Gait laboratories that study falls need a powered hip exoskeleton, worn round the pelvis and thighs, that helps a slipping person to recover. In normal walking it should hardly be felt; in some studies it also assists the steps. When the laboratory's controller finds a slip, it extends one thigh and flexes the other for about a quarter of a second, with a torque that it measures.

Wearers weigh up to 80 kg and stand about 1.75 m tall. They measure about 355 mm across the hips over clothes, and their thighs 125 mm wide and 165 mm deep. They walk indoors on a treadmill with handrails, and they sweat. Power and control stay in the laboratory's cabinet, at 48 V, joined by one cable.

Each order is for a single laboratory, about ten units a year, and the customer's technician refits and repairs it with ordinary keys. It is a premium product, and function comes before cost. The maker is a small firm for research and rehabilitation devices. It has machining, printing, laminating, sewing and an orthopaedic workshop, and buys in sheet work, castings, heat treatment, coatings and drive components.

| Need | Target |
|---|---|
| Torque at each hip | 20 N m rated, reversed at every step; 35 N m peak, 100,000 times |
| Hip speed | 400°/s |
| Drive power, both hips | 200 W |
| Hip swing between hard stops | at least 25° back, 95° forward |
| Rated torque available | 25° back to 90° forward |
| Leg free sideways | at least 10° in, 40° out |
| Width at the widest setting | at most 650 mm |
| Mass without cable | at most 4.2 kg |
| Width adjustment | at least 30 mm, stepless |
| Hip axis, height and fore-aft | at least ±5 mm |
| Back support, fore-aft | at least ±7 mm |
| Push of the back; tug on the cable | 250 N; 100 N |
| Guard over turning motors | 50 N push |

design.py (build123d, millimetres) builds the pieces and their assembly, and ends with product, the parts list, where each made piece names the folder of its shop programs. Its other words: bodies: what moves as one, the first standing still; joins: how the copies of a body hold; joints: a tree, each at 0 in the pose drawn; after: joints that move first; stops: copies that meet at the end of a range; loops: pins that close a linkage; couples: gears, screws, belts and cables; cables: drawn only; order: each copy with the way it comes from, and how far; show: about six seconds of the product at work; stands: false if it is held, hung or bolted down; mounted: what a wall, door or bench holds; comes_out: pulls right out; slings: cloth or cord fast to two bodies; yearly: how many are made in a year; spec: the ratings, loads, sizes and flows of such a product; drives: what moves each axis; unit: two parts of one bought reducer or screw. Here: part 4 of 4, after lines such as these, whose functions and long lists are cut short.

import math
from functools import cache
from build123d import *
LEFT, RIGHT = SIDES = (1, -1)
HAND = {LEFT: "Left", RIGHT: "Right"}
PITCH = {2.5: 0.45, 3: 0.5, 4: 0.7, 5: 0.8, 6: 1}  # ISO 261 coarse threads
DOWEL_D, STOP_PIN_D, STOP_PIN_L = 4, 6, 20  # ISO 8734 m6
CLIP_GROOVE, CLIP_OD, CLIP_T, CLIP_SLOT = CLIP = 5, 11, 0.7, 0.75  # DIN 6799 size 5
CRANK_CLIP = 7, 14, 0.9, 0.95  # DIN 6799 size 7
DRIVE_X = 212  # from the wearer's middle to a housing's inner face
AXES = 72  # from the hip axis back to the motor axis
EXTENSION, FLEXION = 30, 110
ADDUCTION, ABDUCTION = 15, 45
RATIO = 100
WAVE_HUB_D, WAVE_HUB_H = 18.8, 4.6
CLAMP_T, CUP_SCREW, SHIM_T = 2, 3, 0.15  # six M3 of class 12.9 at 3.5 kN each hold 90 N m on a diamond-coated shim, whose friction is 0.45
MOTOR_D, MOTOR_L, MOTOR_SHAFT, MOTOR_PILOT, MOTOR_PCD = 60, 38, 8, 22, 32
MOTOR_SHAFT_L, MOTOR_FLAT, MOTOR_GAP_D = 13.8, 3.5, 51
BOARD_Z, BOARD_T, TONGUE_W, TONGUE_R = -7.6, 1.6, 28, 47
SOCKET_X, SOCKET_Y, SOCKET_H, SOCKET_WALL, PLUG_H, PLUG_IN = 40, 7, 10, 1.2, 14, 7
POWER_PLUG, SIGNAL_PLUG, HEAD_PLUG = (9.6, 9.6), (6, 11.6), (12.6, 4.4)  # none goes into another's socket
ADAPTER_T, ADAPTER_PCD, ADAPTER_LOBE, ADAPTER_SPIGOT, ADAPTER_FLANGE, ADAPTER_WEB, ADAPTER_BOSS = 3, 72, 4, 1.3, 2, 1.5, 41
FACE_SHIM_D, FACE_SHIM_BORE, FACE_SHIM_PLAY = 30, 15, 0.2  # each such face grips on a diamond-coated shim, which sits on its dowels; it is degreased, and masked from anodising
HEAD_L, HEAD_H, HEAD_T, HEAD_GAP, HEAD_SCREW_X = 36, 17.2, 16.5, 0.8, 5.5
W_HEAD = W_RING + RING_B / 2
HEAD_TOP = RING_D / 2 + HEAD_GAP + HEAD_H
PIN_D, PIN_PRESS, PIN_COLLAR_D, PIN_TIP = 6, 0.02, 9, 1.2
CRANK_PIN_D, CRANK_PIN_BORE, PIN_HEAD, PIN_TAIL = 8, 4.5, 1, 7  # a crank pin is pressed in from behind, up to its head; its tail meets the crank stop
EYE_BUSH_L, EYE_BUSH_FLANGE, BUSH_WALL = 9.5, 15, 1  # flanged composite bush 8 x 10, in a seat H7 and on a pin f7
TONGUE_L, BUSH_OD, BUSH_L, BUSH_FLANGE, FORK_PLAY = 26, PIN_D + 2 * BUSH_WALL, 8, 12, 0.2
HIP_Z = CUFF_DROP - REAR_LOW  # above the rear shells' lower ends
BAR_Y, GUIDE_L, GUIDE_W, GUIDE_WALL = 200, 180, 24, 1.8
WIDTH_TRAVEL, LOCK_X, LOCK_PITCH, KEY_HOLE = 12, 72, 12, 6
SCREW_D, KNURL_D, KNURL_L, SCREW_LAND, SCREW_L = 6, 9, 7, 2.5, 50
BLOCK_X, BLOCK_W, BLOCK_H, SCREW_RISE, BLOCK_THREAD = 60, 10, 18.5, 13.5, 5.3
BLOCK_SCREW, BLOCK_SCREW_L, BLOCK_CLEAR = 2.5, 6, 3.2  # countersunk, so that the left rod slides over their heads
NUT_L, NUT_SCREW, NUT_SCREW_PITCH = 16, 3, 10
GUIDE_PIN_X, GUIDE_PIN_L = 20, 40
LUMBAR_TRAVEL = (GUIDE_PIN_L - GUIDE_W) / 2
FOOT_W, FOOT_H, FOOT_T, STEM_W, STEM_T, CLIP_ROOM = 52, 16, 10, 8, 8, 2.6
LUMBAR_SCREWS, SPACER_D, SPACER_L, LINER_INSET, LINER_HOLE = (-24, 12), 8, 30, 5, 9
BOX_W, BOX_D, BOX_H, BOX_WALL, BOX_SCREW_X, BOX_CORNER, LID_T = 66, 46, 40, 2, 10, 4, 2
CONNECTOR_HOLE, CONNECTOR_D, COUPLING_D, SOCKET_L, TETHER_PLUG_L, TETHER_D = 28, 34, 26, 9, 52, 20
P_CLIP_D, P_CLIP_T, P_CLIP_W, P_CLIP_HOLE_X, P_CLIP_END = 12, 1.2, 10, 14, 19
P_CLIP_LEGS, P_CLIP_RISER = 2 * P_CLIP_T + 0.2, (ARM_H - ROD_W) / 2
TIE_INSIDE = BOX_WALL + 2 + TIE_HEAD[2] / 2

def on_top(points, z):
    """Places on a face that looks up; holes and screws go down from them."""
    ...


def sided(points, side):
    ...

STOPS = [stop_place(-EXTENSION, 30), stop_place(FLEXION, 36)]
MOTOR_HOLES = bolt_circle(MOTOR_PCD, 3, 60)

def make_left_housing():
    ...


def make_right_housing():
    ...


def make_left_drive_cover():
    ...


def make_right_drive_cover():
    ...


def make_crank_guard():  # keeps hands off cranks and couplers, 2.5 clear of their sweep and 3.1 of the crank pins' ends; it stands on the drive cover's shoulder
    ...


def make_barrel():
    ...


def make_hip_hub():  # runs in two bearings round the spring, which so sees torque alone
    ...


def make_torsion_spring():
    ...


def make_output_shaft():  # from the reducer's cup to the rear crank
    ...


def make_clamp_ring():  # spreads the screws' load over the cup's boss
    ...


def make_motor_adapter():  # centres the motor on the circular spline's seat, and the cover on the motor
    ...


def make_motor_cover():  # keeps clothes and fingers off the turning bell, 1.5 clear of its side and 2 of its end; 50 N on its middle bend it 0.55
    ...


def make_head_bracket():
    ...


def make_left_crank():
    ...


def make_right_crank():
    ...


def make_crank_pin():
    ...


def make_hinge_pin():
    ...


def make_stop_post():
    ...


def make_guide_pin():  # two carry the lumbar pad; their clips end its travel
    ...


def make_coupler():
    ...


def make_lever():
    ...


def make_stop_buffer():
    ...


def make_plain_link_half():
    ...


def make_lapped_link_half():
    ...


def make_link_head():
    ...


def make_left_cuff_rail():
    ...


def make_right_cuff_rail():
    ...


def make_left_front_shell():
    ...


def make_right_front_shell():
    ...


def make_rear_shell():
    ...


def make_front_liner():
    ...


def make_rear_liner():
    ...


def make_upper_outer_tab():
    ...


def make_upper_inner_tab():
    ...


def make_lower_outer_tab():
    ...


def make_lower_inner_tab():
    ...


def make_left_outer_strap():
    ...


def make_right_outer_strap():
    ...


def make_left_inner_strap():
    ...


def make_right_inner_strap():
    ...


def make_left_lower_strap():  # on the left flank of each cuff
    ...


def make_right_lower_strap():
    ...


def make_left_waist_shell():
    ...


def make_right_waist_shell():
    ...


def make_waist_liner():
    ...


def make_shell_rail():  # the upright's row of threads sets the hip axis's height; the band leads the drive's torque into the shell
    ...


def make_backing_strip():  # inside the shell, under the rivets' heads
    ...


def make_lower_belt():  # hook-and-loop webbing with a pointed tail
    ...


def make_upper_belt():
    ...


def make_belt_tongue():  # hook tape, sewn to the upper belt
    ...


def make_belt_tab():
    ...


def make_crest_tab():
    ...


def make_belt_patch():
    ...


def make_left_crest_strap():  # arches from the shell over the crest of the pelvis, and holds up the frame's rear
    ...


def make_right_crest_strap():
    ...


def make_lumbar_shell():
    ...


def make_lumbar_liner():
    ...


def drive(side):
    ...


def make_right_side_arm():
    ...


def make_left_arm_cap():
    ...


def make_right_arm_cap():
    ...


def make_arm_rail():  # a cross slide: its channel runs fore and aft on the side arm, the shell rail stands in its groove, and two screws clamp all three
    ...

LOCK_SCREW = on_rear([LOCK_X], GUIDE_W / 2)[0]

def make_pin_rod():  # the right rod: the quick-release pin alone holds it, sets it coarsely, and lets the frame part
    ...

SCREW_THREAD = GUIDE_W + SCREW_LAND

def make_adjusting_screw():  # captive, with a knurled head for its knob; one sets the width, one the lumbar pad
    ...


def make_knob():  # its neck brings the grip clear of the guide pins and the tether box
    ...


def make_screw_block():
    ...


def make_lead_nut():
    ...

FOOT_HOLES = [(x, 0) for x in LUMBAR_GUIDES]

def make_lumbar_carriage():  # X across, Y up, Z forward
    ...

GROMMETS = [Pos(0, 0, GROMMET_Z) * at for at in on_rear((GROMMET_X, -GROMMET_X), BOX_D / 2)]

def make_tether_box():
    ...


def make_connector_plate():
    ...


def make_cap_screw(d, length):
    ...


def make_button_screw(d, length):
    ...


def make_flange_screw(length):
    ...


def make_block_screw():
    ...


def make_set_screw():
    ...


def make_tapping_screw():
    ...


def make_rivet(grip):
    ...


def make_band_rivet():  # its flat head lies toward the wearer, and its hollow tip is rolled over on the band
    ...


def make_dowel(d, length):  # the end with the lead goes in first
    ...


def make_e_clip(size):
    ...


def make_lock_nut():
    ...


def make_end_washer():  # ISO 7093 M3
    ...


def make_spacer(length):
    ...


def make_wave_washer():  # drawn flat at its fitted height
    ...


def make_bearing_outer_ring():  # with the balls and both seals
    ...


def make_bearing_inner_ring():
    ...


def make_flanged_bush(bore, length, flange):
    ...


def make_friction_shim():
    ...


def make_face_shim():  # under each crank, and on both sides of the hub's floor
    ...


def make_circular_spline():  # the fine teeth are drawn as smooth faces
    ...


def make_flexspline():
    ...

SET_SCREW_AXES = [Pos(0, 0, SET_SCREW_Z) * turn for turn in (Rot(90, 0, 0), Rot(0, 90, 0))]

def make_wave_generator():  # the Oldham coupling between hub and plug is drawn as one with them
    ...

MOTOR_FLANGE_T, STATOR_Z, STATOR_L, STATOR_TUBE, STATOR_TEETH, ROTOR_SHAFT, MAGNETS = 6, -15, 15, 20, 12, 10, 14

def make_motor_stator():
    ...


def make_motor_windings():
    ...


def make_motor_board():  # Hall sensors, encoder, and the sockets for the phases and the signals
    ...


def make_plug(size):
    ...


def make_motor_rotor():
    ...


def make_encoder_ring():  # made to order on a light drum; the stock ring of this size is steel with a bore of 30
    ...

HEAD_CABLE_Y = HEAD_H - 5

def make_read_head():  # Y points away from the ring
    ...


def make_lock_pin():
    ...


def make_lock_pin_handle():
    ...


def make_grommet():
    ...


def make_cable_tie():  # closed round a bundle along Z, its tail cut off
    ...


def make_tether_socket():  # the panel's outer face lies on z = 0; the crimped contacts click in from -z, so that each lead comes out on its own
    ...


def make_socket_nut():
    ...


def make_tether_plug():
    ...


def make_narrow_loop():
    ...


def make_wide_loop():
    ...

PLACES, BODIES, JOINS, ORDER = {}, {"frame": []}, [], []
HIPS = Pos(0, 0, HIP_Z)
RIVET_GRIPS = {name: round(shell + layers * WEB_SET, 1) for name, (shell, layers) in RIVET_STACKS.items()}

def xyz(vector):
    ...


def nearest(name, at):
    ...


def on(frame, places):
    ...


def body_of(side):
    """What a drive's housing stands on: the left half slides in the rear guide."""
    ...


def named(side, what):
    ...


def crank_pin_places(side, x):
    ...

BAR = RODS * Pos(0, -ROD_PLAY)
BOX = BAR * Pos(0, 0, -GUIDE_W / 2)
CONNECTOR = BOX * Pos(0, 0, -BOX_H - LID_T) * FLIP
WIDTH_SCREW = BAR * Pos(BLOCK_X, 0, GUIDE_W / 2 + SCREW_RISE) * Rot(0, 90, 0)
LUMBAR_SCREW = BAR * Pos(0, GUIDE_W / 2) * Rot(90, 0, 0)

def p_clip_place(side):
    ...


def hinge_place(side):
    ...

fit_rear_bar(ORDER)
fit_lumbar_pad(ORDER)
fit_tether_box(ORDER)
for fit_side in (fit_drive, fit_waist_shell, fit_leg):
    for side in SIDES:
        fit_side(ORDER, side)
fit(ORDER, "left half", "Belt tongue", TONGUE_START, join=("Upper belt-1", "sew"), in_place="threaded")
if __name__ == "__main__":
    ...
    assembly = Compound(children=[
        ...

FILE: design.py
        *[at * make_lock_nut() for at in PLACES["Lock nut"]],  # Lock nut
        *[at * make_lead_nut() for at in PLACES["Lead nut"]],  # Lead nut
        *[at * make_right_side_arm() for at in PLACES["Right side arm"]],  # Right side arm
        *[at * make_pin_rod() for at in PLACES["Pin rod"]],  # Pin rod
        *[at * make_lock_pin() for at in PLACES["Lock pin"]],  # Lock pin
        *[at * make_lock_pin_handle() for at in PLACES["Lock pin handle"]],  # Lock pin handle
        *[at * make_screw_block() for at in PLACES["Screw block"]],  # Screw block
        *[at * make_adjusting_screw() for at in PLACES["Adjusting screw"]],  # Adjusting screw
        *[at * make_knob() for at in PLACES["Knob"]],  # Knob
        *[at * make_e_clip(CLIP) for at in PLACES["E-clip"]],  # E-clip
        *[at * make_lumbar_carriage() for at in PLACES["Lumbar carriage"]],  # Lumbar carriage
        *[at * make_guide_pin() for at in PLACES["Guide pin"]],  # Guide pin
        *[at * make_spacer(SPACER_L) for at in PLACES["Spacer"]],  # Spacer
        *[at * make_spacer(P_CLIP_RISER) for at in PLACES["Clip spacer"]],  # Clip spacer
        *[at * make_lumbar_shell() for at in PLACES["Lumbar shell"]],  # Lumbar shell
        *[at * make_lumbar_liner() for at in PLACES["Lumbar liner"]],  # Lumbar liner
        *[at * make_tether_box() for at in PLACES["Tether box"]],  # Tether box
        *[at * make_grommet() for at in PLACES["Grommet"]],  # Grommet
        *[at * make_cable_tie() for at in PLACES["Cable tie"]],  # Cable tie
        *[at * make_connector_plate() for at in PLACES["Connector plate"]],  # Connector plate
        *[at * make_tether_socket() for at in PLACES["Tether socket"]],  # Tether socket
        *[at * make_socket_nut() for at in PLACES["Socket nut"]],  # Socket nut
        *[at * make_tapping_screw() for at in PLACES["Tapping screw"]],  # Tapping screw
        *[at * make_tether_plug() for at in PLACES["Tether plug"]],  # Tether plug
        *[at * make_left_housing() for at in PLACES["Left housing"]],  # Left housing
        *[at * make_bearing_outer_ring() for at in PLACES["Bearing outer ring"]],  # Bearing outer ring
        *[at * make_bearing_inner_ring() for at in PLACES["Bearing inner ring"]],  # Bearing inner ring
        *[at * make_hip_hub() for at in PLACES["Hip hub"]],  # Hip hub
        *[at * make_encoder_ring() for at in PLACES["Encoder ring"]],  # Encoder ring
        *[at * make_torsion_spring() for at in PLACES["Torsion spring"]],  # Torsion spring
        *[at * make_dowel(DOWEL_D, 10) for at in PLACES["Dowel 4x10"]],  # Dowel 4x10
        *[at * make_dowel(DOWEL_D, 8) for at in PLACES["Dowel 4x8"]],  # Dowel 4x8
        *[at * make_lever() for at in PLACES["Lever"]],  # Lever
        *[at * make_circular_spline() for at in PLACES["Circular spline"]],  # Circular spline
        *[at * make_output_shaft() for at in PLACES["Output shaft"]],  # Output shaft
        *[at * make_friction_shim() for at in PLACES["Friction shim"]],  # Friction shim
        *[at * make_face_shim() for at in PLACES["Face shim"]],  # Face shim
        *[at * make_flexspline() for at in PLACES["Flexspline"]],  # Flexspline
        *[at * make_clamp_ring() for at in PLACES["Clamp ring"]],  # Clamp ring
        *[at * make_barrel() for at in PLACES["Barrel"]],  # Barrel
        *[at * make_wave_washer() for at in PLACES["Wave washer"]],  # Wave washer
        *[at * make_left_crank() for at in PLACES["Left crank"]],  # Left crank
        *[at * make_crank_pin() for at in PLACES["Crank pin"]],  # Crank pin
        *[at * make_coupler() for at in PLACES["Coupler"]],  # Coupler
        *[at * make_flanged_bush(CRANK_PIN_D, EYE_BUSH_L, EYE_BUSH_FLANGE) for at in PLACES["Coupler bush"]],  # Coupler bush
        *[at * make_e_clip(CRANK_CLIP) for at in PLACES["Crank clip"]],  # Crank clip
        *[at * make_motor_stator() for at in PLACES["Motor stator"]],  # Motor stator
        *[at * make_motor_windings() for at in PLACES["Motor windings"]],  # Motor windings
        *[at * make_motor_board() for at in PLACES["Motor board"]],  # Motor board
        *[at * make_motor_rotor() for at in PLACES["Motor rotor"]],  # Motor rotor
        *[at * make_motor_adapter() for at in PLACES["Motor adapter"]],  # Motor adapter
        *[at * make_wave_generator() for at in PLACES["Wave generator"]],  # Wave generator
        *[at * make_set_screw() for at in PLACES["Set screw"]],  # Set screw
        *[at * make_end_washer() for at in PLACES["End washer"]],  # End washer
        *[at * make_motor_cover() for at in PLACES["Motor cover"]],  # Motor cover
        *[at * make_head_bracket() for at in PLACES["Head bracket"]],  # Head bracket
        *[at * make_read_head() for at in PLACES["Read head"]],  # Read head
        *[at * make_stop_post() for at in PLACES["Stop post"]],  # Stop post
        *[at * make_stop_buffer() for at in PLACES["Stop buffer"]],  # Stop buffer
        *[at * make_left_drive_cover() for at in PLACES["Left drive cover"]],  # Left drive cover
        *[at * make_right_drive_cover() for at in PLACES["Right drive cover"]],  # Right drive cover
        *[at * make_crank_guard() for at in PLACES["Crank guard"]],  # Crank guard
        *[at * make_left_arm_cap() for at in PLACES["Left arm cap"]],  # Left arm cap
        *[at * make_right_arm_cap() for at in PLACES["Right arm cap"]],  # Right arm cap
        *[at * make_dowel(STOP_PIN_D, STOP_PIN_L) for at in PLACES["Stop pin"]],  # Stop pin
        *[at * make_plug(POWER_PLUG) for at in PLACES["Power plug"]],  # Power plug
        *[at * make_plug(SIGNAL_PLUG) for at in PLACES["Signal plug"]],  # Signal plug
        *[at * make_plug(HEAD_PLUG) for at in PLACES["Head plug"]],  # Head plug
        *[at * make_arm_rail() for at in PLACES["Arm rail"]],  # Arm rail
        *[at * make_right_housing() for at in PLACES["Right housing"]],  # Right housing
        *[at * make_right_crank() for at in PLACES["Right crank"]],  # Right crank
        *[at * make_left_waist_shell() for at in PLACES["Left waist shell"]],  # Left waist shell
        *[at * make_shell_rail() for at in PLACES["Shell rail"]],  # Shell rail
        *[at * make_backing_strip() for at in PLACES["Backing strip"]],  # Backing strip
        *[at * make_band_rivet() for at in PLACES["Rail rivet"]],  # Rail rivet
        *[at * make_crest_tab() for at in PLACES["Crest tab"]],  # Crest tab
        *[at * make_narrow_loop() for at in PLACES["Crest loop"]],  # Crest loop
        *[at * make_left_crest_strap() for at in PLACES["Left crest strap"]],  # Left crest strap
        *[at * make_rivet(RIVET_GRIPS["Crest rivet"]) for at in PLACES["Crest rivet"]],  # Crest rivet
        *[at * make_rivet(RIVET_GRIPS["Eye rivet"]) for at in PLACES["Eye rivet"]],  # Eye rivet
        *[at * make_rivet(RIVET_GRIPS["End rivet"]) for at in PLACES["End rivet"]],  # End rivet
        *[at * make_upper_belt() for at in PLACES["Upper belt"]],  # Upper belt
        *[at * make_belt_patch() for at in PLACES["Belt patch"]],  # Belt patch
        *[at * make_lower_belt() for at in PLACES["Lower belt"]],  # Lower belt
        *[at * make_rivet(RIVET_GRIPS["Belt rivet"]) for at in PLACES["Belt rivet"]],  # Belt rivet
        *[at * make_waist_liner() for at in PLACES["Waist liner"]],  # Waist liner
        *[at * make_right_waist_shell() for at in PLACES["Right waist shell"]],  # Right waist shell
        *[at * make_right_crest_strap() for at in PLACES["Right crest strap"]],  # Right crest strap
        *[at * make_belt_tab() for at in PLACES["Belt tab"]],  # Belt tab
        *[at * make_wide_loop() for at in PLACES["Belt loop"]],  # Belt loop
        *[at * make_lapped_link_half() for at in PLACES["Lapped link half"]],  # Lapped link half
        *[at * make_plain_link_half() for at in PLACES["Plain link half"]],  # Plain link half
        *[at * make_link_head() for at in PLACES["Link head"]],  # Link head
        *[at * make_flanged_bush(PIN_D, BUSH_L, BUSH_FLANGE) for at in PLACES["Hinge bush"]],  # Hinge bush
        *[at * make_rear_shell() for at in PLACES["Rear shell"]],  # Rear shell
        *[at * make_left_cuff_rail() for at in PLACES["Left cuff rail"]],  # Left cuff rail
        *[at * make_right_cuff_rail() for at in PLACES["Right cuff rail"]],  # Right cuff rail
        *[at * make_left_front_shell() for at in PLACES["Left front shell"]],  # Left front shell
        *[at * make_left_outer_strap() for at in PLACES["Left outer strap"]],  # Left outer strap
        *[at * make_right_outer_strap() for at in PLACES["Right outer strap"]],  # Right outer strap
        *[at * make_left_inner_strap() for at in PLACES["Left inner strap"]],  # Left inner strap
        *[at * make_right_inner_strap() for at in PLACES["Right inner strap"]],  # Right inner strap
        *[at * make_upper_outer_tab() for at in PLACES["Upper outer tab"]],  # Upper outer tab
        *[at * make_upper_inner_tab() for at in PLACES["Upper inner tab"]],  # Upper inner tab
        *[at * make_rivet(RIVET_GRIPS["Strap rivet"]) for at in PLACES["Strap rivet"]],  # Strap rivet
        *[at * make_rivet(RIVET_GRIPS["Tab rivet"]) for at in PLACES["Tab rivet"]],  # Tab rivet
        *[at * make_left_lower_strap() for at in PLACES["Left lower strap"]],  # Left lower strap
        *[at * make_right_lower_strap() for at in PLACES["Right lower strap"]],  # Right lower strap
        *[at * make_lower_outer_tab() for at in PLACES["Lower outer tab"]],  # Lower outer tab
        *[at * make_lower_inner_tab() for at in PLACES["Lower inner tab"]],  # Lower inner tab
        *[at * make_front_liner() for at in PLACES["Front liner"]],  # Front liner
        *[at * make_rear_liner() for at in PLACES["Rear liner"]],  # Rear liner
        *[at * make_narrow_loop() for at in PLACES["Thigh loop"]],  # Thigh loop
        *[at * make_hinge_pin() for at in PLACES["Hinge pin"]],  # Hinge pin
        *[at * make_right_front_shell() for at in PLACES["Right front shell"]],  # Right front shell
        *[at * make_belt_tongue() for at in PLACES["Belt tongue"]],  # Belt tongue
        *[at * make_button_screw(3, 6) for at in PLACES["Button screw M3x6"]],  # Button screw M3x6

        *[at * make_button_screw(4, 8) for at in PLACES["Button screw M4x8"]],  # Button screw M4x8
        *[at * make_button_screw(4, 10) for at in PLACES["Button screw M4x10"]],  # Button screw M4x10
        *[at * make_button_screw(4, 12) for at in PLACES["Button screw M4x12"]],  # Button screw M4x12
        *[at * make_button_screw(4, 35) for at in PLACES["Button screw M4x35"]],  # Button screw M4x35
        *[at * make_button_screw(4, 40) for at in PLACES["Button screw M4x40"]],  # Button screw M4x40
        *[at * make_flange_screw(8) for at in PLACES["Flange screw M5x8"]],  # Flange screw M5x8
        *[at * make_flange_screw(25) for at in PLACES["Flange screw M5x25"]],  # Flange screw M5x25
        *[at * make_block_screw() for at in PLACES["Block screw with thread lock"]],  # Block screw with thread lock
        *[at * make_cap_screw(3, 6) for at in PLACES["Cap screw M3x6"]],  # Cap screw M3x6
        *[at * make_cap_screw(3, 8) for at in PLACES["Cap screw M3x8"]],  # Cap screw M3x8
        *[at * make_cap_screw(3, 10) for at in PLACES["Cap screw M3x10"]],  # Cap screw M3x10
        *[at * make_cap_screw(3, 12) for at in PLACES["Cap screw M3x12"]],  # Cap screw M3x12
        *[at * make_cap_screw(3, 35) for at in PLACES["Cap screw M3x35"]],  # Cap screw M3x35
        *[at * make_cap_screw(4, 8) for at in PLACES["Cap screw M4x8"]],  # Cap screw M4x8
        *[at * make_cap_screw(4, 10) for at in PLACES["Cap screw M4x10"]],  # Cap screw M4x10
    ])


# ======== Product

AL_6061, AL_7075, AL_5052, WEBBING = "aluminium 6061-T6", "aluminium 7075-T6", "aluminium 5052-H32", "fabric"
BRIGHT, DARK, BLACK, CARBON, WHITE = "aluminium", "dark grey anodised aluminium", "#202124 anodised aluminium", "#1b1c1f paint", "#f1f1ee plastic"
WHITE_WEB, BLACK_WEB = "#e6e6e4 fabric", "#17181a fabric"
MADE = [(AL_7075, BLACK, ["Left housing", "Right housing", "Motor adapter"]),
        (AL_7075, CARBON, ["Left side arm", "Right side arm", "Left arm cap", "Right arm cap", "Lapped link half", "Plain link half"]),
        (AL_7075, BRIGHT, ["Hip hub", "Output shaft", "Clamp ring", "Left crank", "Right crank", "Coupler", "Lever", "Link head", "Lumbar carriage", "Arm rail", "Screw rod", "Pin rod", "Rod nut", "Stop post",
                           "Left cuff rail", "Right cuff rail"]),
        (AL_7075, DARK, ["Shell rail"]),
        (AL_6061, DARK, ["Barrel"]),
        (AL_6061, BRIGHT, ["Head bracket", "Rear guide", "Screw block"]),
        (AL_5052, BRIGHT, ["Backing strip"]),
        (AL_5052, BLACK, ["Connector plate"]),
        ("alloy steel 42CrMo4", "bright steel", ["Torsion spring"]),
        ("stainless steel 303", "stainless steel", ["Adjusting screw"]),
        ("case-hardening steel 16MnCr5", "ground steel", ["Crank pin", "Hinge pin", "Guide pin"]),
        ("brass C360", "brass", ["Lead nut"]),
        ("TPU", "black rubber", ["Stop buffer"]),
        ("PA12", "#1b1c1f plastic", ["Left drive cover", "Right drive cover", "Crank guard", "Motor cover", "Tether box", "Knob"]),
        ("PP", WHITE, ["Left waist shell", "Right waist shell", "Left front shell", "Right front shell", "Rear shell"]),
        ("PP", "#e4d9b4 plastic", ["Lumbar shell"]),
        ("foam", "#e9e6dc foam", ["Front liner", "Rear liner", "Lumbar liner"]),
        ("felt", "#e9e6dc felt", ["Waist liner"]),
        (WEBBING, WHITE_WEB, [*[f"{hand} {kind} strap" for hand in HAND.values() for kind in ("outer", "inner", "lower")],
                              "Upper outer tab", "Upper inner tab", "Lower outer tab", "Lower inner tab", "Lower belt"]),
        (WEBBING, "#c3c6cc fabric", ["Belt tongue"]),
        (WEBBING, "#3f424b fabric", ["Upper belt"]),
        (WEBBING, BLACK_WEB, ["Left crest strap", "Right crest strap", "Crest tab", "Belt tab", "Belt patch"])]


def thread(male, d, pitch, start, end):
    return {"male": male, "d": d, "pitch": pitch, "from": xyz(start), "to": xyz(end)}


def tapped(d, places, depth):
    return [thread(False, d, PITCH[d], at.position, (at * Pos(0, 0, -depth)).position) for at in places]


def unit(name, material, finish, grams, **more):
    return {"bought": name, "material": material, "finish": finish, "grams": grams, **more}


MOTOR = "flat brushless motor 60 mm, 100 W, winding of 53 mN m/A for a 48 V servo drive, with Hall sensors and 1024 line encoder"
REDUCER = "strain wave reducer, cup component set 17 with Oldham coupling, 100 to 1, 24 N m"
BEARING = "thin section ball bearing 6807-2RS, 35 x 47 x 7"
BUSH_STRIP = "mild steel strip with sintered bronze and PTFE lining"
LOCK_PIN = "ball lock pin 6 x 25, T handle, stainless, 16 kN double shear"
CONNECTOR_NAME = "hybrid circular connector, 7 crimp contacts of 13 A and 30 of 3 A"
PIECES = {
    **{name: {"folder": name.lower().replace(" ", "_"), "material": material, "finish": finish} for material, finish, names in MADE for name in names},
    **{name: {"bought": f"{'ISO4762' if name.startswith('Cap') else 'ISO7380'} {name.split()[-1]}"} for name in PLACES if name.startswith(("Cap screw", "Button screw"))},
    **{name: {"bought": f"RIVET 4x{grip}", "material": "aluminium", "finish": "aluminium"} for name, grip in RIVET_GRIPS.items()},
    **{f"Flange screw M5x{length}": unit(f"flanged button head screw ISO 7380-2 M5 x {length}, class 10.9", "steel", "zinc steel", grams,
                                         threads=[thread(True, 5, PITCH[5], (0, 0, 0), (0, 0, -length))]) for length, grams in ((8, 2.4), (25, 4.5))},
    "Rail rivet": unit("semi-tubular rivet 5 x 10, flat head, aluminium", "aluminium", "aluminium", 0.6, set=True),
    "Block screw with thread lock": {"bought": f"ISO10642 M{BLOCK_SCREW}x{BLOCK_SCREW_L}"},
    "Set screw": {"bought": "ISO4026 M3x5"},
    "Tapping screw": {"bought": "TAPPING 2.9x9.5"},
    **{name: unit(f"hardened dowel pin {d} m6 x {length}, steel, ISO 8734", "hardened steel, 60 HRC", "ground steel", grams)
       for name, d, length, grams in (("Dowel 4x8", DOWEL_D, 8, 0.79), ("Dowel 4x10", DOWEL_D, 10, 0.99), ("Stop pin", STOP_PIN_D, STOP_PIN_L, 4.44))},
    "E-clip": {"bought": "DIN6799 5"},
    "Crank clip": {"bought": "DIN6799 7"},
    "Washer": {"bought": "ISO7089 M4"},
    "Lock nut": {"bought": "ISO10511 M4"},
    "End washer": unit("large washer ISO 7093 M3, 3.2 x 9", "steel", "zinc steel", 0.35),
    "Wave washer": unit("wave spring washer for bearings of 47, 2.2 high when free", "spring steel", "blackened steel", 1.1, flexible=True),
    "Spacer": unit("aluminium round spacer M4 x 30, plain, outside 8", "aluminium", "plain aluminium", 2.9),
    "Clip spacer": unit("aluminium round spacer M4 x 3, plain, outside 8", "aluminium", "plain aluminium", 0.29),
    "Cable tie": unit("cable tie 3.6 x 140, nylon, 180 N", "pa66", "black plastic", 0.71, flexible=True),
    "Motor stator": unit(MOTOR, "aluminium and electrical steel", "grey steel", 140, threads=tapped(4, on_top(MOTOR_HOLES, 0), MOTOR_FLANGE_T)),
    "Motor windings": unit(MOTOR, "copper", "copper", 55),
    "Motor board": unit(MOTOR, "FR4", "#1f6b3a plastic", 12),
    "Motor rotor": unit(MOTOR, "steel", "bright steel", 143, threads=tapped(3, [Pos(0, 0, MOTOR_SHAFT_L)], 7)),
    "Power plug": unit("keyed crimp plug for the motor's phases, 4 poles, 9 A a contact", "PA6", "white plastic", 2),
    "Signal plug": unit("keyed crimp plug for Hall sensors and encoder, 10 poles", "PA6", "black plastic", 1.2),
    "Head plug": unit("keyed crimp plug for the read head, 6 poles", "PA6", "black plastic", 0.9),
    "Circular spline": unit(REDUCER, "cast iron", "grey steel", 75),
    "Flexspline": unit(REDUCER, "alloy steel", "bright steel", 30),
    "Wave generator": unit(REDUCER, "bearing steel", "bright steel", 45, threads=tapped(3, [at * Pos(0, 0, WAVE_HUB_D / 2) for at in SET_SCREW_AXES], (WAVE_HUB_D - MOTOR_SHAFT) / 2)),
    "Bearing outer ring": unit(BEARING, "bearing steel", "ground steel", 17),
    "Bearing inner ring": unit(BEARING, "bearing steel", "ground steel", 10),
    "Friction shim": unit("diamond-coated friction shim for the cup's boss of a size 17 strain wave set, 0.15 thick", "spring steel", "nickel", 0.5),
    "Face shim": unit(f"diamond-coated friction shim {FACE_SHIM_D} x {FACE_SHIM_BORE} x {SHIM_T}, cut to the bolt circle by its supplier", "spring steel", "nickel", 0.52),
    "Coupler bush": unit("flanged composite bush 8 x 10 x 9.5, flange 15", BUSH_STRIP, "tin-plated steel", 2.75),
    "Hinge bush": unit("flanged composite bush 6 x 8 x 8, flange 12", BUSH_STRIP, "tin-plated steel", 1.79),
    "Encoder ring": unit("absolute optical encoder ring 52 x 38, scale on an aluminium drum", "aluminium", "stainless steel", 27),
    "Read head": unit("absolute optical encoder read head, 5 V, BiSS", "aluminium", "plain aluminium", 18,
                      threads=tapped(3, [Pos(way * HEAD_SCREW_X, HEAD_H) * Rot(-90, 0, 0) for way in (-1, 1)], 4)),
    "Lock pin": unit(LOCK_PIN, "stainless steel 304", "stainless steel", 10),
    "Lock pin handle": unit(LOCK_PIN, "pa6", "black plastic", 4.7),
    "P-clip": unit("nylon P-clip 12 mm, 10 wide, M4, black", "pa6", "black plastic", 0.95, flexible=True),
    "Grommet": unit("rubber grommet for a 16 mm hole, 16 x 12, 2 mm panel", "rubber", "black rubber", 1.44),
    "Tether socket": unit(f"{CONNECTOR_NAME}, panel socket", "PA6", "black plastic", 16,
                          threads=[thread(True, CONNECTOR_HOLE, 1, (0, 0, -LID_T), (0, 0, -SOCKET_L)), thread(True, COUPLING_D, 1, (0, 0, 2), (0, 0, 12))]),
    "Socket nut": unit("panel nut M28 x 1", "PA6", "black plastic", 1.3, threads=[thread(False, CONNECTOR_HOLE, 1, (0, 0, 0), (0, 0, 4))]),
    "Tether plug": unit(f"{CONNECTOR_NAME}, cable plug with clamp", "PA6", "black plastic", 28, threads=[thread(False, COUPLING_D, 1, (0, 0, 3), (0, 0, 12))]),
    "Thigh loop": unit("welded wire loop for webbing 25, nylon coated", "steel", "white paint", 3.2),
    "Crest loop": unit("welded wire loop for webbing 25", "steel", "nickel", 4),
    "Belt loop": unit("welded wire loop for webbing 38", "steel", "blackened steel", 5.4),
}
PIECES["Adjusting screw"]["threads"] = [thread(True, SCREW_D, PITCH[SCREW_D], (0, 0, SCREW_THREAD), (0, 0, SCREW_L))]
PIECES["Lead nut"]["threads"] = tapped(SCREW_D, [Pos(NUT_L, 0, SCREW_RISE) * Rot(0, 90, 0)], NUT_L)
PIECES["Lumbar carriage"]["threads"] = tapped(SCREW_D, on_top(FOOT_HOLES[1:2], FOOT_T), FOOT_T - CLIP_ROOM)

FORWARD = [-1, 0, 0]  # a turn about this axis swings a thigh forward
TURN = 360 / PITCH[SCREW_D]  # degrees of an adjusting screw for each millimetre


def hinge(name, on_body, moves, at, axis, **more):
    return {"name": name, "type": "hinge", "on": on_body, "moves": moves, "at": xyz(at.position), "axis": axis, **more}


def copy_of(name, side):
    return f"{name}-{SIDES.index(side) + 1}"


def side_joints(side):
    fixed, hip, motor = body_of(side), HIPS * drive(side), HIPS * drive(side) * Pos(AXES, 0)
    return [hinge(named(side, "hip"), fixed, named(side, "hip"), hip, FORWARD, range=[-EXTENSION, FLEXION]),
            hinge(named(side, "abduction"), named(side, "hip"), named(side, "thigh"), hinge_place(side), [0, -side, 0], range=[-ADDUCTION, ABDUCTION],
                  holds_by="load", after={named(-side, "abduction"): 2 * ADDUCTION}),
            hinge(named(side, "reducer output"), fixed, named(side, "reducer output"), motor, FORWARD),
            hinge(named(side, "rotor"), fixed, named(side, "rotor"), motor, FORWARD),
            *[hinge(named(side, f"{level} coupler"), named(side, "hip"), named(side, f"{level} coupler"), at, FORWARD) for level, at in crank_pin_places(side, 0).items()]]


def side_stops(side):
    buffers = [nearest("Stop buffer", at) for at in on(HIPS * drive(side), on_top(sided(STOPS, side), 0))]
    return [*[{"joint": named(side, "hip"), "at": end, "between": [copy_of("Lever", side), buffer]} for end, buffer in zip((-EXTENSION, FLEXION), buffers)],
            *[{"joint": named(side, "abduction"), "at": end, "between": [copy_of("Link head", side), copy_of("Lever", side)]} for end in (-ADDUCTION, ABDUCTION)]]


def cable(d, points, first, last):
    """A lead through (body, point) pairs; between its ends it heads from the point before to the point after, unless a heading is given."""
    spots = [Vector(point[1]) for point in points]
    ways = [first, *[point[2] if len(point) > 2 else after - before for point, before, after in zip(points[1:], spots, spots[2:])], last]
    return {"d": d, "finish": "black rubber", "through": [[point[0], xyz(spot), xyz(Vector(way).normalized())] for point, spot, way in zip(points, spots, ways)]}


def side_cables(side):
    """Phases, motor signals and read head: up inside the arm's bend, through the clip, round a slack loop and into the box."""
    plug_x, plug_y, head_z = DRIVE_X - ADAPTER_T + BOARD_Z - SOCKET_H - PLUG_H + PLUG_IN, AXES + SOCKET_X, HEAD_TOP - HEAD_H + HEAD_CABLE_Y
    clip, gland, socket = p_clip_place(LEFT) * Pos(0, 0, P_CLIP_D / 2 + P_CLIP_T), BOX * GROMMETS[0], CONNECTOR * Pos(0, 0, -SOCKET_L)
    upper, lower = (5.5, 5)[::side]  # the motor's board is the same on both sides, so the phases' socket lies below on the right
    leads = [(upper, (-1, 0, 0), [(plug_x, plug_y, SOCKET_Y), (161, 119, 28), (151, 140, 68)], (0, -3)),
             (lower, (-1, 0, 0), [(plug_x, plug_y, -SOCKET_Y), (153, 116, 20), (142, 138, 72)], (-2.8, 1.6)),
             (4.5, (0, 1, 0), [(DRIVE_X + W_HEAD, HEAD_L / 2 + PLUG_H - PLUG_IN, head_z), (226, 46, 48), (224, 80, 50), (205, 116, 48), (174, 134, 52), (158, 146, 76)], (2.9, 1.7))]
    out = []
    for d, first, run, (aside, above) in leads:
        beside = Vector(aside, 0, above)
        near = [(Vector(point) + (0, 0, HIP_Z),) for point in run] + [(clip.position + beside + (0, way * 14, 0), (0, 1, 0)) for way in (-1, 1)]
        loop = [(Vector(point) + (0, 0, HIP_Z) + beside,) for point in CABLE_LOOP]
        back = Vector(-aside, 0, above)
        far = [*[(gland.position + back + (0, y, 0), (0, -1, 0)) for y in (10, -TIE_INSIDE)], (socket.position + (6 - aside, -5 - above, 0),)]
        points = [(body, *[Vector(side * v[0], *list(v)[1:]) for v in map(tuple, point)]) for body, part in ((body_of(side), near + loop[:1]), ("frame", loop[1:] + far)) for point in part]
        out.append(cable(d, points, (side * first[0], *first[1:]), (0, 0, -1)))
    return out


CABLE_LOOP = [(132, 268, 112), (96, 338, 114), (56, 340, 108), (28, 288, 88)]
TETHER = [("frame", (CONNECTOR * Pos(0, 0, TETHER_PLUG_L)).position), ("frame", (0, 230, HIP_Z - 130)), ("frame", (0, 262, HIP_Z - 240)), ("frame", (0, 280, TETHER_D / 2))]


def stride(left, right, seconds=0.55, apart=0):
    return {"move": {"left hip": left, "right hip": right, "left abduction": apart, "right abduction": apart}, "seconds": seconds}


product = {
    "name": "Active pelvis orthosis, hip exoskeleton",
    "yearly": 10,
    "pieces": PIECES,
    "bodies": BODIES,
    "joins": JOINS,
    "joints": [hinge("width screw", "frame", "width screw", WIDTH_SCREW, [1, 0, 0], range=[0, WIDTH_TRAVEL * TURN], after={"width lock": 180}),
               {"name": "width", "type": "slide", "on": "frame", "moves": "left half", "at": xyz(BAR.position), "axis": [-1, 0, 0], "range": [0, WIDTH_TRAVEL],
                "after": {"width lock": 180}},
               {"name": "width lock", "type": "screw", "on": "left half", "moves": "width lock", "at": xyz((BAR * LOCK_SCREW).position), "axis": [0, 1, 0],
                "pitch": PITCH[5], "range": [0, 7 * 360], "comes_out": True},
               hinge("lumbar screw", "frame", "lumbar screw", LUMBAR_SCREW, [0, -1, 0], range=[-LUMBAR_TRAVEL * TURN, LUMBAR_TRAVEL * TURN]),
               {"name": "lumbar", "type": "slide", "on": "frame", "moves": "lumbar pad", "at": xyz(BAR.position), "axis": [0, 1, 0], "range": [-LUMBAR_TRAVEL, LUMBAR_TRAVEL]},
               *side_joints(LEFT), *side_joints(RIGHT)],
    "stops": [{"joint": "width", "at": 0, "between": [nearest("Flange screw M5x8", BAR * LOCK_SCREW), "Rear guide-1"]},
              {"joint": "width", "at": WIDTH_TRAVEL, "between": ["Lead nut-1", "Rear guide-1"]},
              {"joint": "lumbar", "at": -LUMBAR_TRAVEL, "between": [nearest("E-clip", BAR * Pos(GUIDE_PIN_X, GUIDE_W)), "Rear guide-1"]},
              {"joint": "lumbar", "at": LUMBAR_TRAVEL, "between": ["Lumbar carriage-1", "Rear guide-1"]},
              *side_stops(LEFT), *side_stops(RIGHT)],
    "loops": [{"between": [named(side, f"{level} coupler"), named(side, "reducer output")], "at": xyz(at.position), "axis": FORWARD}
              for side in SIDES for level, at in crank_pin_places(side, AXES).items()],
    "couples": [{"follows": "width", "drive": "width screw", "ratio": 1 / TURN, "between": ["Lead nut-1", "Adjusting screw-1"]},
                {"follows": "lumbar", "drive": "lumbar screw", "ratio": 1 / TURN, "between": ["Lumbar carriage-1", "Adjusting screw-2"]},
                *[{"follows": named(side, "rotor"), "drive": named(side, "reducer output"), "ratio": -RATIO, "unit": True,
                   "between": [copy_of("Wave generator", side), copy_of("Flexspline", side)]} for side in SIDES]],
    "slings": [["Lower belt-1", "left half", "frame"], ["Belt tongue-1", "left half", "frame"]],  # each runs through a loop and closes on itself by hook and loop
    # At 75 % efficiency 5 A give 20 N m and 9 A give 35; the controller's trip at 400 degrees a second is 6670 rpm, where the winding makes 37 V.
    "drives": [{"joint": named(side, "hip"), "by": [copy_of("Motor stator", side), copy_of("Motor rotor", side)], "rated": 20, "peak": 35, "speed": 400, "brake": False}
               for side in SIDES],
    # Supply, servo drives, real-time computer and stop button stand in the case at the tether's far end.
    # 48 V, 10 A, from the case's supply through a 10 A fuse and the stop button's contactor to two servo drives; the button takes it from both.
    #   A shunt regulator behind the contactor takes what the motors feed back.
    #   When the button is pressed or a drive trips, a relay drops and shorts each motor's phases through resistors, which take the rotor's 23 J.
    #   The controller lowers the speed limit over the last 30 degrees of the cranks' swing, and trips at 21 degrees of twist.
    #   Each motor: three phases, 5 A lasting and 9 A at peak, from its servo drive, by the tether and its 5.5 lead (3 x 1 mm2, shielded).
    # 5 V, 1 A, from the case.
    #   Each motor's Hall sensors and encoder: to its servo drive, by the tether and its 5 lead (9 cores, shielded).
    # Each read head, by the tether and its 4.5 lead (6 cores, shielded).
    "cables": [*side_cables(LEFT), *side_cables(RIGHT), cable(TETHER_D, TETHER, (0, 0, -1), (0, 0.2, -1))],
    "order": ORDER,
    "show": [stride(28, -14), stride(-14, 28), stride(28, -14), stride(-18, 32), stride(-26, 52, 0.35), stride(48, -22, 0.5), stride(20, -8, 0.6), stride(0, 0, 0.6),
             stride(12, 12, 0.8, 24), stride(0, 0, 0.6), stride(105, 0, 0.9), stride(0, 0, 0.8)],
    "stands": False,
    "mounted": ["Left waist shell-1", "Right waist shell-1"],  # worn: the wearer's pelvis holds them
    "spec": {"grams": 4200, "volts": 48, "watts": 200,
             "loads": [*[{"joint": named(side, "hip"), "newton_metres": 35} for side in SIDES], {"on": "Lumbar shell-1", "newtons": 250, "way": [0, 1, 0]},
                       {"on": "Tether plug-1", "newtons": 100, "way": [0, 1, 0], "at": xyz(TETHER[0][1])}]},
}
